Subject: self-flying racing quadcopter

We run indoor races in which the teams' software flies the aircraft, with no pilot and no satellite fix. All teams must fly identical machines, so we supply, carry and repair them ourselves. Please design us an autonomous racing quadcopter. We'll build 40 a year, spares included.

The contest software fixes the electronics. Each aircraft carries an NVIDIA Jetson AGX Xavier module (100 by 87 mm, 18 mm high on its board, 30 W) and four camera boards, 22 mm square with M12 lenses. The cameras work as two stereo pairs with 200 mm between lenses. One pair looks 30 degrees left of the nose, the other 30 degrees right. They must hold their calibration for a race day. Our chargers take 22.2 V packs.

We want 3 minutes at race pace on a charge, 640 W or less in hover, and full thrust of at least twice the weight. With propellers on, it must fit a case 800 by 800 mm and 250 mm deep inside, and weigh under 4 kg ready to fly. It must survive a level 10 cm drop onto concrete, and hold its battery in a 20 g frontal stop. A marshal must be able to stop the motors by radio, whatever the computer does. Spectators should see it lit red in a dark hall.

Our own light-metal workshop will build it. It can't make or cut carbon-fibre parts, and it can't make a plastic part as wide as this aircraft. Two fitters do the repairs, and they must be able to change propellers and broken landing gear between heats with hand tools.

Aim for €6,000 an aircraft, with parts, labour and first-year tooling included.

---

## What a race does to the airframe

I set the design mass at 3.2 kg. Adding up the groups with metal arms gives nearer 3.5 kg, so I check loads at 3.5 kg, or 34 N.

- **Thrust:** 22 N up at each motor.
- **Drop:** 34 N × 0.1 m is 3.4 J. The front feet carry 80% of the weight, so I let them take it all. At 50 N/mm each they squeeze 8.6 mm and push back with 430 N. I use 450 N.
- **Frontal stop:** a 0.69 kg pack at 20 g pushes with 135 N.

## Rotors arranged round the cameras

Each stereo pair needs a straight rail, square to its view. That gives two leading edges swept 30 degrees.

| Choice | Taken | Weighed | Why it loses |
|---|---|---|---|
| Layout | plus: nose, two sides, tail | X | More compact, but the outer cameras need outriggers of their own |
| Propeller | 9 inch | 7 inch | Hover at 3.5 kg takes about 900 W, against 720 |
| Arms | 7075 aluminium | phenolic laminate | About 10 GPa against 72: seven times the bend |
| Covers | printed | moulded | Moulds at an assumed €40,000 put €1,000 on each of 40 aircraft |

In the plus layout each rail runs from the nose arm to the tip of the cross beam and closes a triangle. The motors sit at y = 137 and -270 mm on the centreline, and at x = ±238 mm. Neighbouring discs clear each other by 46 mm or more. A 10 inch propeller would leave no gap at the front legs; 9 inch leaves 13 mm.

Three propellers hang below the arms. The aircraft flies nose down, so the upper part of the view matters most, and this keeps it clear. The tail propeller stands on top, because the tail leg and the rangefinder occupy the space below.

## Thrust and current

All four drives are direct. A motor of 900 rpm/V gives 0.0106 N m/A.

| | Hover at 3.5 kg | Most |
|---|---|---|
| Thrust per rotor | 8.6 N | 21 N |
| Torque needed | 0.14 N m | 0.35 N m |
| Speed | 8,300 rpm | 13,000 rpm |
| Current | 13 A | 33 A |

The motor is rated at 0.25 N m and peaks at 0.35; the speed controller bears 50 A. The 21 N follows from 476 W at the shaft, a 0.041 m² disc and an assumed 65% rotor efficiency. The shaft runs in two 5 × 11 × 5 mm bearings. One of them takes the thrust, against a static rating of around 280 N.

## A flat frame of three arms

The cross beam runs through in one piece. The nose arm and tail boom end 0.2 mm short of it, and two 2 mm plates clamp all three. The tail rotor's moment at that joint is 22 N × 247 mm = 5.4 N m. Over 8 mm between the plates' middles that is 680 N, or 7 MPa in the bottom plate's 48 × 2 mm section; 6061-T6 yields near 275.

The arms are 6 mm thick. The highest flight stress is in the boom, where two strap grooves thin it to 4 mm: at the front one, 22 N × 243 mm on a 40 × 4 mm section gives 50 MPa at most, without counting the plates. The drop is harder. Bending and twist together put roughly 110 MPa into the beam beside the plates. The foot stands 10.5 mm off the middle of the leg's 8 × 11 mm root: 34 MPa, in 6061-T6 again. If all three feet land at once, the tail one pushes with about 350 N: over 88 mm to the rangefinder's front screws, that puts roughly 200 MPa into the boom. 7075 yields near 500 MPa. At the front strap groove, though, 350 N × 218 mm would put about 700 MPa into the boom alone. Before release I must work out what the plates and their screws take, or thicken the boom. Pockets 4.5 mm deep in the undersides save about 125 g.

## Keeping each stereo pair in line

The 3 mm struts alone are too limp for a camera rail. A 10 × 10 × 1 mm channel under each, between its cameras, has a second moment of 283 mm⁴ against the strut's 29. Two dowels 41 mm apart locate each bracket. Their 0.1 mm play allows 0.14 degrees either way when a bracket is refitted, so it must then be recalibrated.

## A computer that hangs soft and cools in flight

Computer, carrier board and heat sink weigh 0.55 kg and hang on six 10 N/mm dampers. That gives 53 Hz, well under the rotors' 138 to 217 Hz. The sink has about 0.038 m² of top and fin surface. At an assumed 50 W/m²K in flight, 30 W warms it 16 K, to be measured in flight. There is no fan, so the computer runs in its 10 W mode while disarmed.

## Battery and leads

The six-cell, 4,500 mAh pack straps under the centre and butts against a bent 2 mm stop. The 135 N acts 24.5 mm below the stop's foot, which gives about 120 MPa at the first bolt holes; 5052-H32 yields near 190.

Power runs through a 125 A fuse and an anti-spark plug to one board with four keyed outlets. The side leads pass through a notch in each front leg. A tie too large for the notch keeps their slack inboard, away from the blades. Clips hold the camera cables. The receiver is wired to the flight controller, so it disarms the motors without the computer.

## Materials and processes at 40 a year

| Pieces | Material | Process | What it asks of the shape |
|---|---|---|---|
| Beam, nose arm, boom, struts | 7075-T6 | routed, anodised | flat; rounded pocket corners |
| Centre plates | 6061-T6 | routed | soft enough for pressed-in nuts |
| Tail guard, sink frame | phenolic laminate | routed | light duty only; the sink frame's pressed-in nuts can't clinch in laminate and must become bonded ones |
| Nose canopy, wings, centre cover, trim | PETG | printed, painted | canopy split in three to fit the printer |
| Legs, camera brackets, heat sink | 6061-T6 | milled | gaps wide enough for a cutter |
| Damper posts and caps | 6061-T6 | turned | made from bar |
| Stereo bridges | 6063-T6 | sawn channel | drilled in a jig |
| Battery stop | 5052-H32 | laser-cut, bent | one bend |
| Mat, stop pad | natural rubber | laser-cut | flat |
| Lamp, power, carrier boards | FR4 | etched, assembled | – |

Motors, propellers, speed controllers, cameras, flight controller, receiver and rangefinder are bought.

## Building and repairing it

The arms go between the plates first, then posts, struts, motors, power board, front legs and cameras. The computer stack is built on the bench and lowered onto its posts. Covers follow, then battery and propellers. The battery plug goes in last, so nothing is live while hands are on the blades.

A propeller comes off with one nut and a leg with two screws. A side motor is slower: its wing must come off first, with four screws.

## Check against the brief

| Target | Verdict |
|---|---|
| Computer and cameras; 200 mm, 30 degrees | Camera places and angles met. The module's fit is to be tested: its screw pattern and socket place are assumed and must be checked before boards are ordered |
| Calibration for a race day | To be tested |
| 22.2 V | Met |
| 3 minutes at race pace | To be tested. At 1.5 times hover thrust it needs about 63 of 100 Wh; at full throttle the pack lasts 2 minutes |
| 640 W in hover | Missed at the likely 3.5 kg, with about 720 W; it holds only at 3.2 kg, with about 630 W on the assumed rotor efficiency, still to be measured. So 0.3 kg must come out of the battery pack and the printed covers before I release the model for building, though a smaller pack eats into the 37 Wh left after 3 minutes and thinner covers crack sooner. The model still has the pack and covers at their full weight |
| Thrust twice the weight | Met by calculation: 84 N is nearly 2.5 times 34 N |
| Case 800 × 800 × 250 mm | Met: 705 × 636 × 181 mm over the discs |
| Under 4 kg | Met by estimate, 3.2 to 3.5 kg; to be weighed |
| 10 cm drop | To be tested. Front legs, beam and the boom's free length hold by calculation, but the tail foot loads the boom's joint far more than flight does, and its strap grooves fail unless the plates help. The 15 mm buffers squeeze by more than half, where rubber stiffens, so they must be taller |
| Battery at 20 g | Met by calculation |
| Radio stop | Provided; to be tested |
| Red light | Red lamp board on the nose, but it faces up and forward, hidden from behind and below. Side and tail lamps must be added; visibility to be tested |
| Quick propeller and leg change | Hand tools are enough; the time is to be tested, as the leg screws need fresh thread locker |
| No carbon fibre, no full-width plastic part | Met: no carbon, and the longest print is under 300 mm |
| €6,000 | Not costed; that must be done before release. Printed covers, and one strut and one front leg that fit either side, serve it |

These weak spots stay open:

- The side arms are the softest. I estimate 2.7 mm of lift at 22 N and 35 Hz, still to be tested. If that upsets the flight controller, the beam must be thicker.
- Blades enter the outer cameras' view about 23 degrees below level straight ahead, and nearer to level at the sides. You must tell me whether the teams' software can mask them.
- On the floor, a side blade touches at about 14 degrees of bank. The legs must grow; the case has 69 mm of height to spare.

design.py (build123d, millimetres) builds the pieces and their assembly, and ends with product, the parts list, where each made piece names the folder of its shop programs. Its other words: bodies: what moves as one, the first standing still; joins: how the copies of a body hold; joints: a tree, each at 0 in the pose drawn; cables: drawn only; order: each copy with the way it comes from, and how far; show: about six seconds of the product at work; yearly: how many are made in a year; spec: the ratings, loads, sizes and flows of such a product; drives: what moves each axis; balances: it walks, flies, swims or balances. Part 1 of 3:

FILE: design.py
"""Autonomous racing quadcopter in plus layout: x to the right wing, y to the nose, z up."""

import functools
import math
from collections import Counter

from build123d import *


# ---------------------------------------------------------------- rotors
SIDE_X, FRONT_Y, REAR_Y = 238, 137, -270
BLADE_ANGLES = {"front": 30, "left": 61, "right": 113, "rear": 95}
PROP_D, PROP_PITCH = 228.6, 127  # 9 x 5 inch
PROP_HUB_D, PROP_HUB_H, PROP_ROOT_ANGLE = 16, 9, 25
BLADE = [(5, 9, 4.5), (15, 13, 3.4), (28, 21, 2.6), (42, 23, 2.2), (60, 21.5, 1.8), (80, 18, 1.5), (100, 13, 1.1), (110, 10, 0.9), (PROP_D / 2 - 0.1, 6, 0.7)]  # radius, width in plan, thickness
MOTOR_D, MOTOR_FOOT_D, MOTOR_FOOT_T, MOTOR_SEAT = 37, 35, 4.5, 31
MOTOR_CIRCLE = 19  # standard 19 x 19 motor foot: four M3 on a 19 mm bolt circle
MOTOR_HOLES = MOTOR_CIRCLE / math.sqrt(2)
STATOR_D, STATOR_H, STATOR_Z, STATOR_BORE, TEETH, TOOTH_W = 31, 15, 8, 15, 12, 2.4
POLES, AIR_GAP, MAGNET_T, BELL_Z = 14, 0.3, 1.5, 26
SHAFT_D, SHAFT_END = 5, 48  # standard propeller seat: 5 mm with an M5 nut
BEARING_D, BEARING_W, BEARING_ZS, SHIM_T = 11, 5, (3, 19), 0.5  # 685ZZ

# ---------------------------------------------------------------- frame
ARM_Z, ARM_T, DECK_T, STRUT_T, GUARD_T = 95, 6, 2, 3, 4  # heights and plate thicknesses
ARM_TOP = ARM_Z + ARM_T
DECK_TOP, STRUT_TOP, BELLY_Z = ARM_TOP + DECK_T, ARM_TOP + STRUT_T, ARM_Z - DECK_T
LOOSE_HOLE, DOWEL_PRESS = 3.6, 0.03  # the loose holes take screws that go into printed pieces
M3_HOLE, CLINCH_HOLE, DOWEL_D, DOWEL_L, SHAFT_HOLE, CORNER_R, BUTT_GAP = 3.2, 4.2, 3, 8, 8, 2, 0.2
NOSE_Y, SWEEP = 193, 30
BEAM_Y, BEAM_W = -10, 26
BEAM_FRONT, BEAM_REAR = BEAM_Y + BEAM_W / 2, BEAM_Y - BEAM_W / 2
STRUT_FRONT, STRUT_W = 3.6, 13  # measured in from the leading edge
STRUT_MID, STRUT_REAR = STRUT_FRONT + STRUT_W / 2, STRUT_FRONT + STRUT_W


def swept(along, inward, *z):
    """A place on the right wing, measured along the leading edge from the nose and in from that edge."""
    c, s = math.cos(math.radians(SWEEP)), math.sin(math.radians(SWEEP))
    return (along * c - inward * s, NOSE_Y - along * s - inward * c, *z)


def pairs(*places):
    """Each place and its twin on the left."""
    return [(side * x, *rest) for x, *rest in places for side in (1, -1)]


def whole(half):
    """A symmetric outline from its right half."""
    return [*half, *((-x, y) for x, y in reversed(half) if x)]


def square(x, y, side):
    return pairs((side / 2, y - side / 2), (side / 2, y + side / 2)) if not x else [(x + dx, y + dy) for dx in (-side / 2, side / 2) for dy in (-side / 2, side / 2)]


BEAM_HALF = [(214, BEAM_FRONT), (226, 15), (249, 15), (261, BEAM_FRONT), (318, BEAM_FRONT), (342, -9), (342, -13), (308, BEAM_REAR)]
FRONT_ARM_HALF = [(21, BEAM_FRONT + BUTT_GAP), (21, 52), (16, 62), (16, 110), (22, 122), (22, 176), (0, 188)]
BOOM_HALF = [(20, BEAM_REAR - BUTT_GAP), (20, -92), (27, -97), (50, -97), (50, -119), (44, -124), (34, -134), (21, -161), (19.5, -208), (17, -259), (17, -281), (9, -289)]
GUARD_HALF = [(16, -208), (50, -269.5), (28, -310)]
GUARD_SIDE_WINDOWS = [[(16, -238), (26, -238), (40, -266), (16, -266)], [(17, -272), (40, -272), (29, -295), (17, -281)]]
GUARD_REAR_WINDOW = [(9, -291), (20, -304.5)]
TOP_PLATE_HALF = [(40, 60), (85, 8), (85, -86), (47, -124)]
TOP_PLATE_WINDOW = [(26, -28), (77, -28), (77, -73), (53, -83), (26, -83)]  # the battery socket hangs through the right one
TOP_PLATE_REAR_WINDOW = [(10, -64), (18, -90), (33, -97), (33, -115)]
BOTTOM_PLATE_HALF = [(21, 52), (21, 14), (32, BEAM_FRONT), (85, BEAM_FRONT), (85, BEAM_REAR), (24, BEAM_REAR), (24, -97), (50, -97), (50, -119), (44, -124)]
NOSE_BOLT, NOSE_BOSS, TIP_BOLT, TIP_SCREW = (16.5, 172.5), (16.5, 158.5), (305, -5), (323.5, BEAM_Y)
STRUT_OUTLINE = [(BUTT_GAP, 188.7), swept(380, STRUT_FRONT), (336, -9), (330, -17), (298, -12), swept(347, STRUT_REAR), swept(35, STRUT_REAR), (22, 153), (BUTT_GAP, 153)]
BOOM_BOLTS, BOOM_BOLT_SINK = pairs((11, -52)), 2.24 * 3  # countersunk, under the battery mat
WIRE_SLOT_Y, WIRE_SLOT, WIRE_SLOT_R, LINER_T = 106, (13, 18), 5, 1
EDGE_BREAK = 0.3  # on turned pieces, and round both faces of the aluminium plates, where it is cut but not drawn
POCKET_DEPTH, POCKET_R = 4.5, 3.5
BEAM_POCKETS = [(0, 110, 10), *pairs((170, 104, 10), (277, 42, 18))]  # x, length, width
FRONT_ARM_POCKETS = [(31, 20, 44), (75, 20, 34), (165, 20, 28)]  # y, width, length
BOOM_POCKETS = [(-59, 12, 22), (-182, 18, 54)]  # y, width, length
BOOM_ROOT_POCKET_HALF = [(28, -103), (28, -121), (10, -150)]
LEG_X, LEG_T, LEG_PAD, LEG_HEEL, LEG_SCREW, LEG_ROOT, LEG_TIP_W = 107, 8, 11, 13, 8.5, (14, 25), 9  # along a leg from the middle of its pad
LEG_NOTCH, FRONT_FOOT, TAIL_FOOT, TAIL_LEG_Y = (9, 4), 30, 19.5, -226  # the notch holds a speed controller's leads to the beam
FOOT_D, FOOT_H, FOOT_STUD, FOOT_THREAD = 15, 15, 10, 12  # rubber buffer with an M4 stud
LEG_SCREWS = pairs(*((LEG_X, BEAM_Y + side * LEG_SCREW) for side in (-1, 1)))
TAIL_LEG_SCREWS = [(0, TAIL_LEG_Y + side * LEG_SCREW) for side in (-1, 1)]
SPIKE_SCREW = (96, -1.5)

# ---------------------------------------------------------------- computer stack
BOARD_T = 1.6
CARRIER_Z = 121
CARRIER_HALF = [(52, 20), (52, -92), (36.5, -97), (36.5, -130), (33, -134.5)]
ANTENNA_SOCKETS = pairs((11, -128))  # SMA
MODULE_W, MODULE_L, MODULE_H, MODULE_Y, MODULE_GAP = 100, 87, 18, -48, 8  # Jetson AGX Xavier module; its screw pattern is assumed
MEZZ_Y, MEZZ_L, MEZZ_W, MEZZ_H, MEZZ_WALL, MEZZ_WIPE = -28, 68, 22, 5.5, 1.5, 2  # its 699-pin Molex Mirror Mezz socket, 8 mm mated; the place is assumed
PAD_W, PAD_L, PAD_T, PAD_R, PAD_PLAY = 77, 84, 0.5, 6, 0.5  # the thermal pad lies in a recess of the sink
MODULE_SCREWS = pairs((45, MODULE_Y - 38), (45, MODULE_Y + 38))
MODULE_Z = CARRIER_Z + BOARD_T
SINK_Z, SINK_T, FIN_H = MODULE_Z + MODULE_H, 3, 7
SINK_HALF = [(72, -1), (72, -91), (48, -114.5)]
LONG_FINS, LONG_FIN_X, LONG_FIN_PITCH, LONG_FIN_T, LONG_FIN_REAR = 7, 6.3, 4.3, 1.6, -111
CROSS_FIN_Y, CROSS_FIN_PITCH, CROSS_FIN_T, CROSS_FIN_END, FIN_CORNER_R = -47, 8, 3, 70, 1.4
FRONT_FINS = [(5.5, 16.5, -32.5), (35.5, 70, -32.5), (5.5, 16.5, -25.5), (35.5, 70, -25.5), (5.5, 32, -18.5), (5.5, 32, -11.5), (5.5, 32, -4.5)]  # from x, to x, y
SINK_BOSS_L, SINK_BOSS_W, SINK_THREAD = 15, 10, 6.5
DAMPERS = pairs((44, -104), (63, -86), (63, BEAM_Y))
# Six hollow dampers of 10 N/mm carry 0.55 kg at 53 Hz, under the rotors' 138 to 217 Hz; they bottom before the stack meets the power board's parts, 4 mm under it.
DAMPER_D, DAMPER_WAIST, DAMPER_BORE, DAMPER_LOBE, DAMPER_WALL, LOBE_SQUEEZE = 16, 10, 8.4, 4.5, 1.2, 0.5
POST_D, POST_HEX, POST_COLLAR_T, POST_NECK_D, POST_THREAD = 7, 12, 3, 6, 9  # the collar is a hexagon for a spanner
POST_SHOULDER = SINK_Z - (DAMPER_LOBE - LOBE_SQUEEZE) - DECK_TOP
POST_L = POST_SHOULDER + SINK_T + 2 * (DAMPER_LOBE - LOBE_SQUEEZE)
CAP_D, CAP_T, CAP_BORE, CAP_SINK_D, CAP_HOLES, CAP_HOLE_D, CAP_HOLE_R = 17, 3, 4.3, 9, 8, 1.6, 6.5
CAP_Z = DECK_TOP + POST_L
SPACER_HEX, SPACER_L = 5.5, 45
COVER_SCREWS, FRAME_SCREWS = pairs((80, -81)), pairs((41, -119), (79, BEAM_Y))
FRAME_Z = DECK_TOP + SPACER_L
FRAME_TOP = FRAME_Z + DECK_T
FRAME_HALF = [(70, 13), (85, -3), (85, -88), (50, -124)]
FRAME_WINDOWS = [[(3, -43), (74, -43), (74, -89), (48, -113.5), (3, -113.5)], [(3, 1), (68, 1), (73, -4), (73, -36.5), (33, -36.5), (32, -25), (21.5, -25), (20.5, -36.5), (3, -36.5)]]

# ---------------------------------------------------------------- electrics
POWER_W, POWER_L, POWER_Y, POWER_SPACER = 100, 94, -49, 6
POWER_Z = ARM_TOP + POWER_SPACER
POWER_TOP, POWER_FRONT, POWER_REAR = POWER_Z + BOARD_T, POWER_Y + POWER_L / 2, POWER_Y - POWER_L / 2
POWER_SCREWS = pairs((44, -12), (44, -89))
QS8_AT, QS8_W, QS8_L, QS8_H, QS8_PLUG_H, QS8_PINS, QS8_CONTACT, QS8_PIN_HOLE = (42, -65), 14, 32, 22, 20, 16, 8, 6.2  # QS8 battery connector
XT60_W, XT60_H, XT60_BODY, XT60_NOSE, XT60_PLUG_L, XT60_PINS, XT60_PIN_BACK, XT60_PIN_HOLE = 15.5, 8.2, 5.5, 7.7, 16, 7.2, 7.65, 2.7  # XT60 connector
XT60_CONTACT, CONTACT_GRIP = 3.5, 0.04  # a plug's slit contacts spring into their sleeves
XT30_PINS, XT30_H, GH_PINS = 5, 5.2, 1.25  # XT30 and JST GH connectors
ESC_OUTLETS = {"front": (-28, POWER_FRONT, 0), "left": (-POWER_W / 2, -39, 90), "right": (POWER_W / 2, -39, -90), "rear": (0, POWER_REAR, 180)}  # x, y, turn from +y
POWER_OUTLETS = {"computer": (-POWER_W / 2, -58), "controller": (0, POWER_FRONT), "service": (-POWER_W / 2, -74)}  # mouths of the sockets
CAMERA_SOCKET_XS, SERIAL_SOCKET_X, LAMP_SOCKET_X, CARRIER_INLET, RANGE_SOCKET = (25, 42), -9, 7, (-52, -58), (52, -66)
ESC_POLES = (4.5, -4.5)  # plus and minus pads across a speed controller
ESC_W, ESC_L, ESC_H, ESC_FRONT_Y, ESC_SIDE_X, ESC_REAR_Y = 17, 32, 5, 79, 188, -141
TIE_XS, TIE_W, TIE_T = (ESC_SIDE_X - 5, ESC_SIDE_X + 7.5), 2.5, 1  # cable ties round the hanging speed controllers
LEAD_BUNDLE = (7.8, 3.2)  # a side controller's three leads, side by side
LEAD_TIE_AT = (LEG_X - LEG_T / 2 - TIE_W / 2, BEAM_Y, ARM_Z - TIE_T - LEAD_BUNDLE[1] / 2)  # too large for the leg's notch, it keeps their slack inboard, away from the blades
FC_Y, FC_W, FC_HOLES, FC_GROMMET_H = 30, 36, 30.5, 6  # standard flight controller: four M3 on a 30.5 mm square
FC_SCREWS = square(0, FC_Y, FC_HOLES)
NUT_H, PLAIN_NUT_H = 4, 2.4
FC_Z = DECK_TOP + PLAIN_NUT_H + (FC_GROMMET_H - BOARD_T) / 2
RECEIVER_AT = (52, 14)
RANGE_Y, RANGE_FLANGE_T = -178, 3
RANGE_SCREWS = pairs((14, RANGE_Y + 21), (14, RANGE_Y - 21))
BATTERY_W, BATTERY_L, BATTERY_H, BATTERY_Y, MAT_W, MAT_L, MAT_T = 49, 145, 45, -71, 40, 104, 3
BATTERY_TOP, BATTERY_FRONT, BATTERY_REAR = BELLY_Z - MAT_T, BATTERY_Y + BATTERY_L / 2, BATTERY_Y - BATTERY_L / 2
STOP_W, STOP_T, STOP_R, STOP_FOOT, STOP_DROP, STOP_CORNER, STOP_WINDOW = 48, 2, 2, 47, 36, 4, 20  # the pack butts against its pad, 21 mm short of the front blades
STOP_Y, STOP_PAD_H = BATTERY_FRONT + MAT_T, 30
STRAP_W, STRAP_T, STRAP_YS, STRAP_WAY = 16, 1.5, (-36, -82), (18, 2)  # each slides in from the side, through a groove under the boom
FUSE_SIZE = (41, 8, 12)  # MIDI fuse link
FUSE_AT = (2, BATTERY_REAR - FUSE_SIZE[1] / 2, 70)
BALANCE_PLUG_AT, SERVICE_PLUG_AT = (-30.5, -158, 81), (-82, -119, 87)
SERVICE_CLIP_AT = (-57, -98)  # under the top plate: it leaves the service lead's loose end too short to reach a blade
CAMERA_FIRST, BASELINE, CAMERA_DROP, CAMERA_HOLES, CAMERA_BOARD = 122, 200, 13, 16, 22
CAMERA_ALONG = (CAMERA_FIRST, CAMERA_FIRST + BASELINE)
BRIDGE_L, BRIDGE_SIZE, BRIDGE_WALL, BRIDGE_BOLT = 150, 10, 1, 70  # a channel under each strut keeps its two cameras in line
BRIDGE_ALONG = CAMERA_FIRST + BASELINE / 2
BRIDGE_BOLTS = [swept(BRIDGE_ALONG + side * BRIDGE_BOLT, STRUT_MID) for side in (-1, 1)]
CLIP_ALONG, CLIP_DROP = (256, 218, 180), 2.6  # keep the outer cameras' cables off the blades
SKIRT_CLIP_ALONG, SKIRT_CLIP_ZS = 7, (114.5, 106)  # inside the nose canopy, these hold the inner and the outer camera's cable over the front blades
BRACKET_T, BRACKET_BAR_L, BRACKET_BAR_H, BRACKET_BORE, BRACKET_SCREW, BRACKET_DOWEL = 8, 48, 7, 15, 15.5, 20.5

# ---------------------------------------------------------------- canopy
LAYER = 0.2
WALL, SKIRT_T, SEAM, BOSS_D, INSERT_HOLE, PRINTED_HOLE, HEAD_ROOM = 2, 1.8, 0.6, 8, 4, 3.5, 6.4
EDGE_Z, EDGE_RISE, SKIRT_Z, CHIN_Z = 108, 0.55, 102, 78  # heights
SEAM_ALONG, WING_BOSSES, WING_BOSS_D, TIP_SEAT = 110, (165, 262), 9, 4  # the canopy is split in three for the printer
LAMP_APEX_Y, LAMP_BASE_Y, LAMP_HALF, LAMP_APEX_Z, LAMP_TILT, LAMP_RIM, LAMP_PLAY = 132, 48, 53.5, 125, 25, 1.4, 0.3
LAMP_SLOPE_L = (LAMP_APEX_Y - LAMP_BASE_Y) / math.cos(math.radians(LAMP_TILT))
LAMP_BASE_Z = LAMP_APEX_Z + LAMP_SLOPE_L * math.sin(math.radians(LAMP_TILT))
LAMP_PLANE = Plane((0, LAMP_BASE_Y, LAMP_BASE_Z), x_dir=(1, 0, 0), z_dir=(0, math.sin(math.radians(LAMP_TILT)), math.cos(math.radians(LAMP_TILT))))
LED_ROWS, LED_PITCH, LED_ROW_PITCH, LED_FIRST_ROW = 12, 7.2, 6.4, 8.6
LAMP_SCREWS, LAMP_INLET = [*pairs((44.5, 4)), (0, 84.6)], (0, 22)
LAMP_WINDOW_HALF = [(26, 12), (33, 24), (0, 78)]
LAMP_SEAT_T, LAMP_SEAT_MARGIN, LAMP_LEDGE, LAMP_LEDGE_Z = 7, 5, (96, 5, 4.6), 156
NOSE_POSTS, NOSE_BOSS_W = pairs((34, 53)), 11
COVER_EDGE_X, COVER_SIDE_Z, COVER_TAIL_Z, COVER_TOP = 90.4, 155, 151, 177
COVER_WELL_D, COVER_SEAT, TRIM_T = 10.5, 2, 4
RIM_LAND = (1, 1, 0)  # beside the centre cover the canopy ends in a level land 1.4 wide, not in a feather edge
COVER_RIB_X, COVER_RIB_FRONT, COVER_RIB_Z = 85.6, -74, 144  # rib under each tail
TRIM_SCREWS = [(0, 7, 168.5), *pairs((25.5, -31, 168.5))]  # x, y, height of the head's seat
TRIM_FOOT_D, TRIM_FOOT_Z, TRIM_PLAY = 8.5, 164, 0.9  # the play takes up the scatter of two prints and their paint
TRIM_SOCKET_D, TRIM_BOSS_D = TRIM_FOOT_D + TRIM_PLAY, 13  # in the centre cover


def leading(along, inward):
    """A corner on the sloping face behind the leading edge."""
    return swept(along, inward, EDGE_Z + EDGE_RISE * inward)


def lamp_edge(share):
    """A corner on the right edge of the lamp triangle, from its apex (0) to its base (1)."""
    return (LAMP_HALF * share, LAMP_APEX_Y + (LAMP_BASE_Y - LAMP_APEX_Y) * share, LAMP_APEX_Z + (LAMP_BASE_Z - LAMP_APEX_Z) * share)


# Corners of the right half of the canopy, and the flat facets between them.
CANOPY = {
    "nose": leading(0, 0), "brow": leading(19 * math.tan(math.radians(SWEEP)), 19), "edge1": leading(SEAM_ALONG, 0), "edge2": leading(382, 0),
    "crease1": leading(SEAM_ALONG, 19), "crease2": leading(165, 19), "crease3": leading(310, 9),
    "chevron": (0, 147, 130), "barb": (70, 113.5, LAMP_APEX_Z), "apex": lamp_edge(0), "cheek": lamp_edge(0.62), "shoulder": lamp_edge(1), "sill": (0, LAMP_BASE_Y, LAMP_BASE_Z),
    "flank": (COVER_EDGE_X, 10, COVER_SIDE_Z), "inner1": (68.5, 88, 113), "inner2": (97.5, 69.5, 113), "inner3": (44, 73, 146), "inner4": (94, 10, 150),
    "knuckle": (130, 87, 124), "outer1": (121, 54, 113), "outer2": (129, 54, 113), "outer3": (174, 28, 111), "outer4": (173.5, -23.5, 106.5),
    "lip1": swept(180, 20, 119), "lip2": swept(273, 16, 117.5), "lip3": swept(311, 16, 116), "groove1": swept(197, 22, 117.5), "groove2": swept(272, 18.5, 115.5),
    "band1": swept(200, 25, 120.5), "band2": swept(268, 21.5, 118.5),
    "pyramid1": (206, 37.5, 126), "peak": (194.5, -32, 145), "pyramid2": (253, 10.5, 123), "pyramid3": (258, -30.5, 112),
    "ridge": (326.5, -4, 111), "tip1": (343, -10, EDGE_Z), "tip2": (341, -14, EDGE_Z), "step1": (309, -22, 109), "step2": (312, -26, 107),
}
CANOPY |= {rim: tuple(Vector(CANOPY[corner]) + RIM_LAND) for rim, corner in (("rim1", "shoulder"), ("rim2", "flank"))}
CANOPY_FACETS = """nose edge1 crease1 brow, edge1 edge2 crease3 crease2 crease1, brow crease1 barb, brow barb chevron, chevron barb apex,
    apex barb cheek, apex cheek shoulder sill, barb inner3 cheek, barb inner1 inner3, cheek inner3 rim1, cheek rim1 shoulder,
    inner3 inner4 rim1, rim1 inner4 rim2, shoulder rim1 rim2 flank,
    crease1 crease2 knuckle, crease1 knuckle barb, barb knuckle inner2, barb inner2 inner1, knuckle outer1 inner2, knuckle outer2 outer1,
    crease2 crease3 lip2, crease2 lip2 lip1, crease3 lip3 lip2, crease3 edge2 ridge, crease3 ridge lip3, lip3 ridge pyramid2, edge2 tip1 ridge,
    lip1 lip2 groove2, lip1 groove2 groove1, groove1 groove2 band2, groove1 band2 band1, lip1 groove1 band1, lip2 lip3 groove2, groove2 lip3 band2,
    band2 lip3 pyramid2, band2 pyramid2 pyramid1, band1 band2 pyramid1, crease2 lip1 knuckle, lip1 band1 knuckle, knuckle band1 outer2, band1 outer3 outer2,
    band1 pyramid1 outer3, pyramid1 peak outer3, outer3 peak outer4, pyramid1 pyramid2 peak, pyramid2 pyramid3 peak,
    pyramid2 ridge step1, pyramid2 step1 pyramid3, pyramid3 step1 step2, ridge tip1 tip2, ridge tip2 step1"""
SKIRTS = {"inner4 inner3 inner1 inner2 outer1 outer2 outer3 outer4 peak pyramid3 step2": SKIRT_Z, "inner1 barb": EDGE_Z}  # path: lower edge
NOSE_WINDOW_HALF = [(0, 174), (11.5, 168), (10.5, 158)]
INNER_SLOT = [(23, 167), (28.5, 169), (75, 140.5), (80, 132.5), (68.5, 127), (56, 125.5), (24, 145)]
OUTER_SLOT = [(219, 39), (227.5, 41), (261, 25), (275, 10), (272, 8), (253.5, 12), (230, 25.5)]
LENS_NOTCH_HALF = [(14, CHIN_Z - 1), (14, 91), (8, 98)]
CHIN_T, CHIN_END, NOSE_REAR_Y, NOSE_FLAT = 3, 340, 12, 1

SPIKE = {
    "root": (111, 83, 120), "crest": (105.3, -3.5, 160), "land": (106.8, -3.5, 160), "tip1": (91, -128, COVER_TAIL_Z), "tip2": (93.5, -128, COVER_TAIL_Z),
    "inner1": (97.5, 70.5, 113), "inner2": (93.5, 10, 153), "inner3": (91, 9, COVER_SIDE_Z),
    "outer1": (121.5, 54.5, 112), "outer2": (115.5, 2, 105.5), "outer3": (112.5, -24, 105.5), "outer4": (102, -78, 127),
}
SPIKE_FACETS = """root crest inner2, root inner2 inner1, inner2 crest inner3, inner3 crest tip1, root land crest, crest land tip2 tip1,
    root outer1 land, outer1 outer2 land, outer2 outer3 land, outer3 outer4 land, outer4 tip2 land"""
SPIKE_WALL = {"root": (0, 4), "crest": (0.6, 4), "land": (1.6, 4), "tip1": (0, 1.6), "tip2": (1.1, 1.6), "inner1": (0, 4), "inner2": (0, 4), "inner3": (0, 3),
              "outer1": (2, 1.5), "outer2": (2, 0.4), "outer3": (2, 0.4), "outer4": (2, 0.4)}  # inward and down, to the inside face
SPIKE_TAIL = [(-128, 144), (-78, 127), (-66, 165), (-128, 165)]  # y, z of its solid end
SPIKE_WEB = [(110, -2), (118, -2), (124, 53.5), (114, 59.5), (114, 40)]  # ties the spike's foot to the wing
SPIKE_FOOT, SPIKE_FOOT_H = [(99, -22), (111.6, -22), (114.2, 1), (101, 3), (91.5, 3), (91.5, -7)], 8
FINLET = {"root1": (132.5, 95, 119), "root2": (129.5, 87.5, 124.5), "knee1": (157, 74.5, 129), "knee2": (153, 64, 128), "tip1": (180.5, 32, 133), "tip2": (179.3, 31, 133)}
FINLET_FACETS = "root1 knee1 root2, root2 knee1 knee2, knee1 tip1 knee2, knee2 tip1 tip2"

COVER = {
    "sill": (0, LAMP_BASE_Y - SEAM, LAMP_BASE_Z), "shoulder": (LAMP_HALF - SEAM / 2, LAMP_BASE_Y - SEAM, LAMP_BASE_Z),
    "flank": (COVER_EDGE_X, 9, COVER_SIDE_Z), "tail1": (COVER_EDGE_X, -126, COVER_TAIL_Z), "tail2": (COVER_EDGE_X - 1.2, -126, COVER_TAIL_Z + 0.3),
    "crown": (0, 12.5, 170), "brow": (22, 3, COVER_TOP), "corner": (34, -41, 166), "arch1": (0, 1, 166), "arch2": (9, -8, 167), "arch3": (22, -36.5, 164), "beak": (0, -28.5, 172),
}
TRIM_FACETS = "crown brow arch1, arch1 brow arch2, brow arch3 arch2, brow corner arch3"
COVER_FACETS = f"""sill shoulder crown, shoulder brow crown, shoulder corner brow, shoulder flank corner, flank tail1 tail2, flank tail2 corner,
    {TRIM_FACETS}, arch1 arch2 beak, arch2 arch3 beak"""


# ---------------------------------------------------------------- faceted skins
def facet_list(facets):
    return [facet.split() for facet in facets.split(",")]


def flat_faces(points):
    """One face through the points if they lie in a plane, else a fan of triangles."""
    start, *rest = (Vector(point) for point in points)
    normal = (rest[0] - start).cross(rest[-1] - start).normalized()
    flat = all(abs((point - start).dot(normal)) < 1e-7 for point in rest)
    return [Face(Wire.make_polygon([start, *others])) for others in ([rest] if flat else zip(rest, rest[1:]))]


def faceted(corners, facets, below):
    """The solid between flat facets and the same facets drawn through the corners `below`."""
    facets = facet_list(facets)
    edges = Counter(tuple(sorted(edge)) for facet in facets for edge in zip(facet, facet[1:] + facet[:1]))
    sides = [[level[name] for name in facet] for facet in facets for level in (corners, below)]
    sides += [[corners[a], corners[b], below[b], below[a]] for (a, b), count in edges.items() if count == 1]
    return Solid(Shell([face for side in sides for face in flat_faces(side)])).fix().clean()


def skin(corners, facets):
    """A shell under the facets, WALL thick or more, in whole layers."""
    drop = dict.fromkeys(corners, WALL)
    for facet in facet_list(facets):
        a, b, c = (Vector(corners[name]) for name in (facet[0], facet[1], facet[-1]))
        level = abs((b - a).cross(c - a).normalized().Z)
        drop.update({name: max(drop[name], WALL / max(level, 0.45)) for name in facet})
    return faceted(corners, facets, {name: (x, y, z - LAYER * math.ceil(drop[name] / LAYER)) for name, (x, y, z) in corners.items()})


def room_under(corners, facets, into=(0, 0, -1)):
    """All that lies under a skin and a little way into it: bosses, ribs and skirts end there."""
    return faceted(corners, facets, {name: (x, y, 0) for name, (x, y, z) in corners.items()}).moved(Location(into))


def strip(path, left, right=0):
    """The plan of a wall that runs along a path, `left` thick to one side and `right` to the other."""
    points = [Vector(*point[:2]) for point in path]
    normals = [(b - a).normalized().rotate(Axis.Z, 90) for a, b in zip(points, points[1:])]
    mitres = [(a + b) / (1 + a.dot(b)) for a, b in zip(normals[:1] + normals, normals + normals[-1:])]
    return [*(p + m * left for p, m in zip(points, mitres)), *(p - m * right for p, m in zip(points[::-1], mitres[::-1]))]


def outline(points, radius=CORNER_R):
    """A polygon with rounded corners."""
    with BuildSketch() as sketch:
        Polygon(*points, align=None)
        fillet(sketch.vertices(), radius)
    return sketch.sketch


def at(height, places):
    return [(x, y, height) for x, y, *_ in places]


UP = (Align.CENTER, Align.CENTER, Align.MIN)
DOWN = (Align.CENTER, Align.CENTER, Align.MAX)


# ---------------------------------------------------------------- frame
def beam_pockets():
    with BuildSketch() as pockets:
        for x, length, width in BEAM_POCKETS:
            with Locations((x, BEAM_Y)):
                RectangleRounded(length, width, POCKET_R)
    return pockets.sketch


def arm_pockets(rows, *shapes):
    with BuildSketch() as pockets:
        for y, width, length in rows:
            with Locations((0, y)):
                RectangleRounded(width, length, POCKET_R)
        for half in shapes:
            add(outline(whole(half), POCKET_R))
    return pockets.sketch


def strap_ways():
    with BuildSketch() as ways:
        with Locations(*((0, y) for y in STRAP_YS)):
            Rectangle(BATTERY_W, STRAP_WAY[0])
    return ways.sketch


def make_cross_beam():
    with BuildPart() as beam:
        with BuildSketch():
            add(outline([*BEAM_HALF, *((-x, y) for x, y in reversed(BEAM_HALF))]))
        extrude(amount=ARM_T)
        extrude(beam_pockets(), POCKET_DEPTH, dir=(0, 0, 1), mode=Mode.SUBTRACT)
        clamps = [place for place in DAMPERS + FRAME_SCREWS if place[1] == BEAM_Y]
        with Locations(*at(ARM_T, clamps + pairs(TIP_BOLT, TIP_SCREW, *square(SIDE_X, 0, MOTOR_HOLES)))):
            Hole(M3_HOLE / 2)
        with Locations(*at(ARM_T, LEG_SCREWS)):
            Hole(1.5)  # M3
        with Locations(*at(ARM_T, pairs(SPIKE_SCREW))):
            Hole(LOOSE_HOLE / 2)
        with Locations(*pairs((SIDE_X, 0, ARM_T))):
            Hole(SHAFT_HOLE / 2)
    return beam.part


def make_front_arm():
    with BuildPart() as arm:
        with BuildSketch():
            add(outline(whole(FRONT_ARM_HALF)))
            with Locations((0, WIRE_SLOT_Y)):
                RectangleRounded(*WIRE_SLOT, WIRE_SLOT_R, mode=Mode.SUBTRACT)
        extrude(amount=ARM_T)
        extrude(arm_pockets(FRONT_ARM_POCKETS), POCKET_DEPTH, dir=(0, 0, 1), mode=Mode.SUBTRACT)
        with Locations(*at(ARM_T, FC_SCREWS + pairs(NOSE_BOLT) + square(0, FRONT_Y, MOTOR_HOLES))):
            Hole(M3_HOLE / 2)
        with Locations(*at(ARM_T, pairs(NOSE_BOSS))):
            Hole(LOOSE_HOLE / 2)
        with Locations((0, FRONT_Y, ARM_T)):
            Hole(SHAFT_HOLE / 2)
    return arm.part


def make_tail_boom():
    with BuildPart() as boom:
        with BuildSketch():
            add(outline(whole(BOOM_HALF), 4))
        extrude(amount=ARM_T)
        extrude(arm_pockets(BOOM_POCKETS, BOOM_ROOT_POCKET_HALF), POCKET_DEPTH, dir=(0, 0, 1), mode=Mode.SUBTRACT)
        extrude(strap_ways(), STRAP_WAY[1], dir=(0, 0, 1), mode=Mode.SUBTRACT)
        with Locations(*at(ARM_T, BOOM_BOLTS + DAMPERS[:2] + FRAME_SCREWS[:2] + RANGE_SCREWS + square(0, REAR_Y, MOTOR_HOLES))):
            Hole(M3_HOLE / 2)
        with Locations(*at(ARM_T, TAIL_LEG_SCREWS)):
            Hole(1.5)  # M3
        with Locations((0, REAR_Y, ARM_T)):
            Hole(SHAFT_HOLE / 2)
    return boom.part


def beside_cameras(reach):
    return [swept(along + side * reach, STRUT_MID) for along in CAMERA_ALONG for side in (-1, 1)]


def make_strut():
    """The right diagonal; turned over, it is the left one."""
    with BuildPart() as strut:
        with BuildSketch():
            add(outline(STRUT_OUTLINE))
        extrude(amount=STRUT_T)
        with Locations(*at(STRUT_T, [NOSE_BOLT, TIP_BOLT, TIP_SCREW, *BRIDGE_BOLTS, *beside_cameras(BRACKET_SCREW)])):
            Hole(M3_HOLE / 2)
        with Locations(*at(STRUT_T, [NOSE_BOSS, *(swept(along, STRUT_MID) for along in WING_BOSSES)])):
            Hole(LOOSE_HOLE / 2)
        with Locations(*at(STRUT_T, beside_cameras(BRACKET_DOWEL))):
            Hole((DOWEL_D + 0.1) / 2)
    return strut.part


BRIDGE_HOLES = {M3_HOLE: [-BRIDGE_BOLT, BRIDGE_BOLT], LOOSE_HOLE: [along - BRIDGE_ALONG for along in WING_BOSSES]}


def make_stereo_bridge():
    """A channel along x with its back on z = 0."""
    with BuildPart() as bridge:
        with BuildSketch(Plane.YZ):
            Rectangle(BRIDGE_SIZE, BRIDGE_SIZE, align=(Align.CENTER, Align.MIN))
            with Locations((0, BRIDGE_WALL)):
                Rectangle(BRIDGE_SIZE - 2 * BRIDGE_WALL, BRIDGE_SIZE, align=(Align.CENTER, Align.MIN), mode=Mode.SUBTRACT)
        extrude(amount=BRIDGE_L / 2, both=True)
        for size, xs in BRIDGE_HOLES.items():
            with Locations(*((x, 0, BRIDGE_WALL) for x in xs)):
                Hole(size / 2)
    return bridge.part


def make_top_plate():
    with BuildPart() as plate:
        with BuildSketch():
            add(outline(whole(TOP_PLATE_HALF), 4))
            window = outline(TOP_PLATE_WINDOW, 4)
            add([window, window.mirror(Plane.YZ), outline(whole(TOP_PLATE_REAR_WINDOW), 4)], mode=Mode.SUBTRACT)
        extrude(amount=DECK_T)
        with Locations(*at(DECK_T, FC_SCREWS + DAMPERS + FRAME_SCREWS + COVER_SCREWS)):
            Hole(M3_HOLE / 2)
        with Locations(*at(DECK_T, NOSE_POSTS)):
            Hole(LOOSE_HOLE / 2)
        with Locations(*at(DECK_T, POWER_SCREWS + BOOM_BOLTS)):
            Hole(CLINCH_HOLE / 2)
    return plate.part


CLAMPED_POSTS = [*DAMPERS[:2], *DAMPERS[4:], *FRAME_SCREWS]  # their screws also clamp beam and boom between the centre plates
DECK_POSTS = [*DAMPERS[2:4], *COVER_SCREWS]


def make_bottom_plate():
    with BuildPart() as plate:
        with BuildSketch():
            add(outline(whole(BOTTOM_PLATE_HALF), 3))
        extrude(amount=DECK_T)
        with Locations(*at(DECK_T, FC_SCREWS + CLAMPED_POSTS)):
            Hole(M3_HOLE / 2)
        with Locations(*(Location(place, (180, 0, 0)) for place in at(0, BOOM_BOLTS))):
            CounterSinkHole(M3_HOLE / 2, BOOM_BOLT_SINK / 2, counter_sink_angle=90)
    return plate.part


def make_tail_guard():
    with BuildPart() as guard:
        with BuildSketch():
            add(outline(whole(GUARD_HALF), 4))
            windows = [outline(points) for points in GUARD_SIDE_WINDOWS]
            add([*windows, *(window.mirror(Plane.YZ) for window in windows), outline(whole(GUARD_REAR_WINDOW))], mode=Mode.SUBTRACT)
        extrude(amount=GUARD_T)
        with Locations(*at(GUARD_T, TAIL_LEG_SCREWS + square(0, REAR_Y, MOTOR_HOLES))):
            Hole(M3_HOLE / 2)
        with Locations((0, REAR_Y, GUARD_T)):
            Hole(SHAFT_HOLE / 2)
    return guard.part


def make_sink_frame():
    with BuildPart() as frame:
        with BuildSketch():
            add(outline(whole(FRAME_HALF)))
            windows = [outline(points, 1.6) for points in FRAME_WINDOWS]
            add([*windows, *(window.mirror(Plane.YZ) for window in windows)], mode=Mode.SUBTRACT)
        extrude(amount=DECK_T)
        with Locations(*at(DECK_T, FRAME_SCREWS + COVER_SCREWS)):
            Hole(M3_HOLE / 2)
        with Locations(*at(DECK_T, TRIM_SCREWS)):
            Hole(CLINCH_HOLE / 2)
    return frame.part


# ---------------------------------------------------------------- canopy and covers
@functools.cache
def half_canopy():
    """The right half of the canopy with its skirts, slots and seam."""
    slots = [outline(points, 1.5) for points in (whole(NOSE_WINDOW_HALF), INNER_SLOT, OUTER_SLOT)]
    with BuildPart() as skirts:
        with BuildSketch(Plane.XY.offset(EDGE_Z)):  # rims under the slots
            add(slots)
            offset(amount=SKIRT_T)
        extrude(amount=LAMP_BASE_Z - EDGE_Z)
        for path, lower_edge in SKIRTS.items():
            with BuildSketch(Plane.XY.offset(lower_edge)):
                Polygon(*strip([CANOPY[name] for name in path.split()], SKIRT_T), align=None)
            extrude(amount=LAMP_BASE_Z - lower_edge)
        along = Vector(swept(1, 0)) - Vector(swept(0, 0))
        with BuildSketch(Plane(swept(0, 0), x_dir=along, z_dir=along.cross(Vector(0, 0, 1)))):
            Polygon((0, CHIN_Z), (CHIN_END, CHIN_Z), (382, STRUT_TOP), (382, LAMP_APEX_Z), (0, LAMP_APEX_Z), align=None)
            with Locations(*((station, 0) for station in CAMERA_ALONG)):
                Polygon(*whole(LENS_NOTCH_HALF), align=None, mode=Mode.SUBTRACT)
        extrude(amount=CHIN_T)
        add(room_under(CANOPY, CANOPY_FACETS), mode=Mode.INTERSECT)
    with BuildPart() as canopy:
        add(skin(CANOPY, CANOPY_FACETS))
        add(skirts.part)
        with BuildSketch(Plane.XY.offset(STRUT_TOP)):
            add(slots)
        extrude(amount=LAMP_BASE_Z - STRUT_TOP, mode=Mode.SUBTRACT)
        with BuildSketch():
            Polygon(*strip([swept(SEAM_ALONG, -5), CANOPY["crease1"], CANOPY["barb"], CANOPY["inner1"], (68.3, 85)], SEAM / 2, SEAM / 2), align=None)
            with Locations((COVER_EDGE_X, 0)):
                Rectangle(10, 30, align=Align.MIN)
        extrude(amount=LAMP_BASE_Z, mode=Mode.SUBTRACT)
    return canopy.solids().sort_by(lambda solid: solid.center().X)


def lamp_triangle(inset):
    """The outline of the lamp seat or its board, in the lamp's plane."""
    half_angle = math.atan2(LAMP_HALF, LAMP_SLOPE_L)
    height = LAMP_SLOPE_L - inset / math.sin(half_angle)
    base = inset - LAMP_RIM + LAMP_PLAY
    return whole([(0, height), ((height - base) * math.tan(half_angle), base)])


def make_nose_canopy():
    room = room_under(CANOPY, CANOPY_FACETS)
    with BuildPart() as bosses:
        with Locations((*NOSE_BOSS, STRUT_TOP)):
            Box(NOSE_BOSS_W, BOSS_D, LAMP_BASE_Z - STRUT_TOP, align=UP)
        with Locations((*NOSE_POSTS[0], DECK_TOP)):
            Cylinder(BOSS_D / 2, LAMP_BASE_Z - DECK_TOP, align=UP)
        with BuildSketch(LAMP_PLANE.offset(-LAMP_SEAT_T)):  # seat of the lamp board
            Polygon(*lamp_triangle(-LAMP_SEAT_MARGIN), align=None)
        extrude(amount=4 * LAMP_SEAT_T)
        add(room, mode=Mode.INTERSECT)
    with BuildPart() as nose:
        add(half_canopy()[0])
        add(bosses.part)
        split(bisect_by=Plane.ZX.offset(NOSE_REAR_Y))
        split(bisect_by=Plane.ZX.offset(NOSE_Y - NOSE_FLAT), keep=Keep.BOTTOM)
        mirror(about=Plane.YZ)
        with Locations((0, LAMP_BASE_Y, LAMP_LEDGE_Z)):  # ledge behind the inserts
            Box(*LAMP_LEDGE, align=UP)
        with BuildSketch(LAMP_PLANE.offset(1)):
            Polygon(*lamp_triangle(LAMP_RIM - LAMP_PLAY), align=None)
            with Locations((0, -1)):
                Rectangle(2 * lamp_triangle(LAMP_RIM - LAMP_PLAY)[1][0], 2)
        extrude(amount=-1 - BOARD_T, mode=Mode.SUBTRACT)
        with BuildSketch(LAMP_PLANE):
            add(outline(whole(LAMP_WINDOW_HALF)))
        extrude(amount=-10, mode=Mode.SUBTRACT)
        with Locations(*(LAMP_PLANE * Location((u, v, -BOARD_T)) for u, v in LAMP_SCREWS)):
            Cylinder(1.5, 4.5, align=DOWN, mode=Mode.SUBTRACT)
        with Locations(*pairs((*NOSE_BOSS, STRUT_TOP)), *at(DECK_TOP, NOSE_POSTS)):
            Cylinder(INSERT_HOLE / 2, 7.5, align=UP, mode=Mode.SUBTRACT)
    return nose.part


WING_PLACES = [Pos(0, NOSE_Y) * Rot(Z=-side * SWEEP) for side in (1, -1)]


@functools.cache
def make_right_wing():
    """Its origin is at the nose, with the leading face on y = 0."""
    with BuildPart() as bosses:
        with BuildSketch(Plane.XY.offset(STRUT_TOP)):
            with Locations(*(swept(along, STRUT_MID) for along in WING_BOSSES), TIP_SCREW):
                Circle(WING_BOSS_D / 2)
            with Locations(*(swept(along, (STRUT_MID + SKIRT_T / 2) / 2) for along in WING_BOSSES)):  # webs to the leading face
                Rectangle(WING_BOSS_D, STRUT_MID - SKIRT_T / 2, rotation=-SWEEP)
        extrude(amount=20)
        add(room_under(CANOPY, CANOPY_FACETS), mode=Mode.INTERSECT)
    with BuildPart() as bracing:
        with BuildSketch(Plane.XY.offset(SKIRT_Z)):
            Polygon(*strip([SPIKE["inner1"], SPIKE["inner2"]], SKIRT_T), align=None)
            Polygon(*SPIKE_WEB, align=None)
            with Locations((SPIKE_FOOT[0][0], BEAM_Y)):
                Rectangle(20, SKIRT_T, align=(Align.MIN, Align.CENTER))
        extrude(amount=COVER_TOP - SKIRT_Z)
        add(room_under(SPIKE, SPIKE_FACETS, (-WALL / 4, 0, -WALL)), mode=Mode.INTERSECT)
    with BuildPart() as tail:
        with BuildSketch(Plane.YZ.offset(SPIKE["tip1"][0])):
            Polygon(*SPIKE_TAIL, align=None)
        extrude(amount=20, both=True)
        add(room_under(SPIKE, SPIKE_FACETS), mode=Mode.INTERSECT)
    with BuildPart() as spike:
        add(faceted(SPIKE, SPIKE_FACETS, {name: Vector(SPIKE[name]) - (inward, 0, down) for name, (inward, down) in SPIKE_WALL.items()}))
        add([bracing.part, tail.part])
        with BuildSketch(Plane.XY.offset(ARM_TOP)):
            Polygon(*SPIKE_FOOT, align=None)
        extrude(amount=SPIKE_FOOT_H)
    with BuildPart() as finlet:
        add(room_under(FINLET, FINLET_FACETS, (0, 0, 0)))
        add(room_under(CANOPY, CANOPY_FACETS), mode=Mode.SUBTRACT)
        split(bisect_by=Plane.XY.offset(EDGE_Z))
    with BuildPart() as wing:
        add(half_canopy()[1])
        add(bosses.part)
        add(spike.part)
        add(finlet.part)
        with Locations(*(swept(along, STRUT_MID, STRUT_TOP) for along in WING_BOSSES), (*SPIKE_SCREW, ARM_TOP)):
            Cylinder(INSERT_HOLE / 2, 5.5, align=UP, mode=Mode.SUBTRACT)
        with Locations((*TIP_SCREW, STRUT_TOP + TIP_SEAT)):
            Cylinder(HEAD_ROOM / 2, 10, align=UP, mode=Mode.SUBTRACT)
            Cylinder(PRINTED_HOLE / 2, TIP_SEAT, align=DOWN, mode=Mode.SUBTRACT)
        add(wing.solid().moved(WING_PLACES[0].inverse()), mode=Mode.REPLACE)
    return wing.part


def make_left_wing():
    with BuildPart() as wing:
        add(mirror(make_right_wing(), Plane.YZ, mode=Mode.PRIVATE))
    return wing.part


def make_centre_cover():
    with BuildPart() as bosses:
        with Locations((*COVER_SCREWS[0], FRAME_TOP)):
            Cylinder(COVER_WELL_D / 2 + WALL, 30, align=UP)
        with Locations(*at(FRAME_TOP, TRIM_SCREWS[:2])):
            Cylinder(TRIM_BOSS_D / 2, 30, align=UP)
        with Locations((COVER_RIB_X, COVER_RIB_FRONT, COVER_RIB_Z)):
            Box(10, 60, 30, align=(Align.MIN, Align.MAX, Align.MIN))
        add(room_under(COVER, COVER_FACETS), mode=Mode.INTERSECT)
    with BuildPart() as cover:
        add(skin(COVER, COVER_FACETS))
        add(bosses.part)
        mirror(about=Plane.YZ)
        with Locations(*at(FRAME_TOP + COVER_SEAT, COVER_SCREWS)):
            Cylinder(COVER_WELL_D / 2, 10, align=UP, mode=Mode.SUBTRACT)
        with Locations(*at(TRIM_FOOT_Z, TRIM_SCREWS)):
            Cylinder(TRIM_SOCKET_D / 2, 10, align=UP, mode=Mode.SUBTRACT)
        with Locations(*at(COVER_TOP, COVER_SCREWS + TRIM_SCREWS)):
            Hole(PRINTED_HOLE / 2)
    return cover.part


def make_notch_trim():
    with BuildPart() as feet:
        with Locations(*at(TRIM_FOOT_Z, TRIM_SCREWS[:2])):
            Cylinder(TRIM_FOOT_D / 2, 10, align=UP)
        add(room_under(COVER, TRIM_FACETS, (0, 0, TRIM_T / 2)), mode=Mode.INTERSECT)
    with BuildPart() as trim:
        add(feet.part)
        add(faceted({name: (x, y, z + TRIM_T) for name, (x, y, z) in COVER.items()}, TRIM_FACETS, COVER))
        mirror(about=Plane.YZ)
        extrude(outline(whole([COVER[name][:2] for name in ("crown", "brow", "corner", "arch3")]), 1.5), 2 * COVER_TOP, dir=(0, 0, 1), mode=Mode.INTERSECT)
        with Locations(*TRIM_SCREWS):
            Cylinder(HEAD_ROOM / 2, 10, align=UP, mode=Mode.SUBTRACT)
            Hole(PRINTED_HOLE / 2)
    return trim.part


# ---------------------------------------------------------------- aluminium pieces
FRONT_LEG, TAIL_LEG = (ARM_Z - FOOT_H, FRONT_FOOT), (ARM_Z - GUARD_T - FOOT_H, TAIL_FOOT)  # height, reach of the foot


def leg_plan(height, foot, notched=False):
    """A leg from the side: it hangs from y = 0, with its screws about x = 0."""
    rear, front = LEG_ROOT
    with BuildSketch() as plan:
        Polygon((-LEG_HEEL, 0), (-LEG_HEEL, -LEG_PAD), (rear, -LEG_PAD), (foot - LEG_TIP_W / 2, -height), (foot + LEG_TIP_W / 2, -height), (front, -LEG_PAD), (front - LEG_PAD / 2, 0), align=None)
        fillet(plan.vertices().sort_by_distance((rear, -LEG_PAD))[0], 2.5)
        if notched:
            RectangleRounded(LEG_NOTCH[0], 2 * LEG_NOTCH[1], 2.2, mode=Mode.SUBTRACT)
    return plan.sketch


def leg(height, foot, notched=False):
    with BuildPart() as part:
        extrude(leg_plan(height, foot, notched), LEG_T, dir=(0, 0, 1))
        with Locations(*(Location((side * LEG_SCREW, 0, LEG_T / 2), (-90, 0, 0)) for side in (-1, 1))):
            Cylinder(M3_HOLE / 2, LEG_PAD, align=DOWN, mode=Mode.SUBTRACT)
        with Locations(Location((foot, -height, LEG_T / 2), (90, 0, 0))):
            tapped_end(4, 0.7, FOOT_THREAD)
    return part.part


def make_front_leg():
    return leg(*FRONT_LEG, notched=True)


def make_tail_leg():
    return leg(*TAIL_LEG)


def make_battery_stop():
    """An angle of sheet: its foot hangs from z = 0 and points to +y, and its pad lies on the face y = 0."""
    with BuildPart() as stop:
        with BuildSketch(Plane.YZ) as section:
            Polygon((0, 0), (0, -STOP_DROP), (STOP_T, -STOP_DROP), (STOP_T, -STOP_T), (STOP_FOOT, -STOP_T), (STOP_FOOT, 0), align=None)
            fillet(section.vertices().sort_by_distance((STOP_T, -STOP_T))[0], STOP_R)
            fillet(section.vertices().sort_by_distance((0, 0))[0], STOP_R + STOP_T)
        extrude(amount=STOP_W / 2, both=True)
        fillet(stop.edges().filter_by(Axis.Z).group_by(Axis.Y)[-1] + stop.edges().filter_by(Axis.Y).group_by(Axis.Z)[0], STOP_CORNER)
        with Locations(*((x, y - STOP_Y) for x, y in FC_SCREWS)):
            Hole(LOOSE_HOLE / 2)
        with Locations((0, FC_Y - STOP_Y)):
            Hole(STOP_WINDOW / 2)
    return stop.part


def elbow_fin(x, y):
    """A fin that runs forward at x and turns outward at y."""
    left, right, front, rear = x - LONG_FIN_T / 2, x + LONG_FIN_T / 2, y + CROSS_FIN_T / 2, y - CROSS_FIN_T / 2
    with BuildSketch() as fin:
        Polygon((left, front), (left, LONG_FIN_REAR), (right, LONG_FIN_REAR), (right, rear), (CROSS_FIN_END, rear), (CROSS_FIN_END, front), align=None)
        tail, *_ = fin.vertices().group_by(Axis.Y)
        fillet(fin.vertices() - tail, FIN_CORNER_R)
        fillet(fin.vertices().group_by(Axis.Y)[0], FIN_CORNER_R / 2)
    return fin.sketch

def fin_plan():
    """Two mirrored fields of nested fins whose corners form a chevron, and the bosses over the computer's screws."""
    with BuildSketch() as fins:
        for k in range(LONG_FINS):
            x, y = LONG_FIN_X + k * LONG_FIN_PITCH, CROSS_FIN_Y - k // 2 * CROSS_FIN_PITCH
            if k % 2:
                front = y - CROSS_FIN_T / 2 - (LONG_FIN_PITCH - LONG_FIN_T)
                with Locations((x, (front + LONG_FIN_REAR) / 2)):
                    SlotOverall(front - LONG_FIN_REAR, LONG_FIN_T, rotation=90)
            else:
                add(elbow_fin(x, y))
        for start, end, y in FRONT_FINS:
            with Locations(((start + end) / 2, y)):
                SlotOverall(end - start, CROSS_FIN_T)
        with Locations(*MODULE_SCREWS[::2]):
            SlotOverall(SINK_BOSS_L, SINK_BOSS_W)
        mirror(about=Plane.YZ)
    return fins.sketch


def pad_plan(grow=0):
    with BuildSketch() as plan:
        with Locations((0, MODULE_Y)):
            RectangleRounded(PAD_W + 2 * grow, PAD_L + 2 * grow, PAD_R + grow)
    return plan.sketch


def make_heat_sink():
    with BuildPart() as sink:
        extrude(outline(whole(SINK_HALF), 4), SINK_T)
        extrude(fin_plan().moved(Location((0, 0, SINK_T))), FIN_H, dir=(0, 0, 1))
        with Locations(*at(SINK_T, DAMPERS)):
            Hole(DAMPER_WAIST / 2)
        extrude(pad_plan(PAD_PLAY), PAD_T, dir=(0, 0, 1), mode=Mode.SUBTRACT)
        with Locations(*MODULE_SCREWS):
            Cylinder(1.5, SINK_THREAD, align=UP, mode=Mode.SUBTRACT)  # M3
            Cylinder(1.25, SINK_THREAD + 1.5, align=UP, mode=Mode.SUBTRACT)
    return sink.part


def tapped_end(size, pitch, depth=POST_THREAD):
    """A blind thread down from the present place, with the drilled room under it."""
    Cylinder(size / 2, depth, align=DOWN, mode=Mode.SUBTRACT)
    Cylinder((size - pitch) / 2, depth + 2, align=DOWN, mode=Mode.SUBTRACT)


def make_damper_post():
    body, neck = POST_D / 2, POST_NECK_D / 2
    with BuildPart() as post:
        with BuildSketch(Plane.XZ):
            Polygon((0, 0), (body - EDGE_BREAK, 0), (body, EDGE_BREAK), (body, POST_SHOULDER),
                    (neck, POST_SHOULDER), (neck, POST_L - EDGE_BREAK), (neck - EDGE_BREAK, POST_L), (0, POST_L), align=None)
        revolve(axis=Axis.Z)
        with BuildSketch(Plane.XY.offset(POST_SHOULDER)):
            RegularPolygon(POST_HEX / 2, 6, major_radius=False)
        extrude(amount=-POST_COLLAR_T)
        with Locations((0, 0, POST_L)):
            tapped_end(4, 0.7)
        with Locations(Location((0, 0, 0), (180, 0, 0))):
            tapped_end(3, 0.5)
    return post.part


def make_damper_cap():
    with BuildPart() as cap:
        Cylinder(CAP_D / 2, CAP_T, align=UP)
        chamfer(cap.edges().sort_by(Axis.Z)[-1], 2 * EDGE_BREAK)
        with Locations((0, 0, CAP_T)):
            CounterSinkHole(CAP_BORE / 2, CAP_SINK_D / 2, counter_sink_angle=90)
            with PolarLocations(CAP_HOLE_R, CAP_HOLES):
                Hole(CAP_HOLE_D / 2)
    return cap.part


def bracket_plan():
    bar, body = BRACKET_BAR_L / 2, CAMERA_BOARD / 2
    return outline(whole([(bar, CAMERA_DROP), (bar, CAMERA_DROP - BRACKET_BAR_H), (body, CAMERA_DROP - BRACKET_BAR_H), (body, -body)]), 2.2)


def make_camera_bracket():
    """Built about the lens axis, z, with the camera's board on z = 0; its bar lies under the strut."""
    with BuildPart() as bracket:
        extrude(bracket_plan(), BRACKET_T, dir=(0, 0, 1))
        with Locations((0, 0, BRACKET_T)):
            Hole(BRACKET_BORE / 2)
            with GridLocations(CAMERA_HOLES, CAMERA_HOLES, 2, 2):
                Hole(1)  # M2
        for reach, size in ((BRACKET_SCREW, 3), (BRACKET_DOWEL, DOWEL_D - DOWEL_PRESS)):
            with Locations(*(Location((side * reach, CAMERA_DROP, BRACKET_T / 2), (-90, 0, 0)) for side in (-1, 1))):
                Cylinder(size / 2, BRACKET_BAR_H + 1, align=DOWN, mode=Mode.SUBTRACT)
    return bracket.part


# ---------------------------------------------------------------- boards and mat
def make_lamp_board():
    with BuildPart() as board:
        extrude(outline(lamp_triangle(LAMP_RIM), 1), BOARD_T, dir=(0, 0, 1))
        with Locations(*at(BOARD_T, LAMP_SCREWS)):
            Hole(1.1)
    return board.part


QS8_POLES = [(QS8_AT[0], QS8_AT[1] + side * QS8_PINS / 2) for side in (1, -1)]  # plus, minus
OUTLETS = [Pos(x, y, POWER_TOP) * Rot(Z=turn) for x, y, turn in ESC_OUTLETS.values()]


def outlet_poles(index, y, z):
    """Plus and minus of a speed controller's connector, at a place along it."""
    return [tuple((OUTLETS[index] * Pos(side * XT60_PINS / 2, y, z)).position) for side in (-1, 1)]


def make_power_board():
    with BuildPart() as board:
        with BuildSketch():
            with Locations((0, POWER_Y)):
                RectangleRounded(POWER_W, POWER_L, 4)
        extrude(amount=BOARD_T)
        with Locations(*at(BOARD_T, POWER_SCREWS)):
            Hole(M3_HOLE / 2)
        with Locations(*at(BOARD_T, QS8_POLES)):
            Hole(QS8_PIN_HOLE / 2)
        with Locations(*at(BOARD_T, [pin for index in range(4) for pin in outlet_poles(index, -XT60_PIN_BACK, 0)])):
            Hole(XT60_PIN_HOLE / 2)
    return board.part


def make_carrier_board():
    with BuildPart() as board:
        extrude(outline(whole(CARRIER_HALF)), BOARD_T, dir=(0, 0, 1))
        with Locations(*at(BOARD_T, MODULE_SCREWS)):
            Hole(M3_HOLE / 2)
    return board.part


def make_battery_mat():
    with BuildPart() as mat:
        with BuildSketch():
            with Locations((0, BATTERY_Y)):
                RectangleRounded(MAT_W, MAT_L, 4)
        extrude(amount=MAT_T)
    return mat.part


def make_stop_pad():
    with BuildPart() as pad:
        with BuildSketch():
            RectangleRounded(STOP_W, STOP_PAD_H, STOP_CORNER)
        extrude(amount=MAT_T)
    return pad.part


def make_thermal_pad():
    with BuildPart() as pad:
        extrude(pad_plan(), PAD_T, dir=(0, 0, 1))
    return pad.part


# ---------------------------------------------------------------- bought: motor and propeller
def ring(outer, inner, start, end, mode=Mode.ADD):
    """Adds a ring about z to the part being built."""
    extrude(Face(Wire.make_circle(outer / 2, Plane.XY.offset(start)), [Wire.make_circle(inner / 2, Plane.XY.offset(start))]), end - start, dir=(0, 0, 1), mode=mode)


def make_motor_base():
    """Foot on z = 0, leads toward +x."""
    with BuildPart() as base:
        Cylinder(MOTOR_FOOT_D / 2, MOTOR_FOOT_T, align=UP)
        with BuildSketch():
            with PolarLocations(12.5, 3, start_angle=90, angular_range=270):
                SlotOverall(10, 5, rotation=90)
        extrude(amount=MOTOR_FOOT_T, mode=Mode.SUBTRACT)
        with Locations((MOTOR_FOOT_D / 2, 0, 0.5)):
            Box(5, 9, 3.5, align=UP)
        Cylinder(STATOR_BORE / 2 + 1, STATOR_Z, align=UP)
        Cylinder(STATOR_BORE / 2, BEARING_ZS[1] + BEARING_W, align=UP)
        Hole(BEARING_D / 2 - 1)
        with Locations((0, 0, BEARING_ZS[0] + BEARING_W)):
            Cylinder(BEARING_D / 2, 2 * BEARING_W, align=DOWN, mode=Mode.SUBTRACT)
        with Locations((0, 0, BEARING_ZS[1])):
            Cylinder(BEARING_D / 2, BEARING_W, align=UP, mode=Mode.SUBTRACT)
        with PolarLocations(MOTOR_CIRCLE / 2, 4, start_angle=45):
            Cylinder(1.5, STATOR_Z, align=UP, mode=Mode.SUBTRACT)
    return base.part


def make_motor_stator():
    with BuildPart() as stator:
        with BuildSketch(Plane.XY.offset(STATOR_Z)):
            Circle(STATOR_D / 2)
            Circle(STATOR_D / 2 - 1.2, mode=Mode.SUBTRACT)
            with PolarLocations(STATOR_D / 2, TEETH, start_angle=180 / TEETH):
                Rectangle(4, 1.6, mode=Mode.SUBTRACT)
            with PolarLocations(STATOR_D / 2 - 4, TEETH):
                Rectangle(7, TOOTH_W)
            Circle(STATOR_BORE / 2 + 2)
            Circle(STATOR_BORE / 2, mode=Mode.SUBTRACT)
        extrude(amount=STATOR_H)
    return stator.part


def make_motor_winding():
    with BuildPart() as winding:
        with BuildSketch(Plane.YZ.offset(10)) as coil:
            with Locations((0, STATOR_Z + STATOR_H / 2)):
                RectangleRounded(TOOTH_W + 2.4, STATOR_H + 4, 1.8)
                Rectangle(TOOTH_W, STATOR_H, mode=Mode.SUBTRACT)
        one = extrude(coil.sketch, 4, mode=Mode.PRIVATE)
        with PolarLocations(0, TEETH):
            add(one)
        ring(24, 21, STATOR_Z - 2.7, STATOR_Z - 1.5)
    return winding.part


def make_magnet_ring():
    inside = STATOR_D / 2 + AIR_GAP
    with BuildPart() as rotor:
        with BuildSketch(Plane.XY.offset(STATOR_Z)):
            Circle(inside + MAGNET_T)
            Circle(inside, mode=Mode.SUBTRACT)
            with PolarLocations(inside, POLES):
                Rectangle(2 * MAGNET_T + 1, 1.4, mode=Mode.SUBTRACT)
        extrude(amount=STATOR_H)
        ring(MOTOR_D, 2 * (inside + MAGNET_T), STATOR_Z - 2, BELL_Z)
    return rotor.part
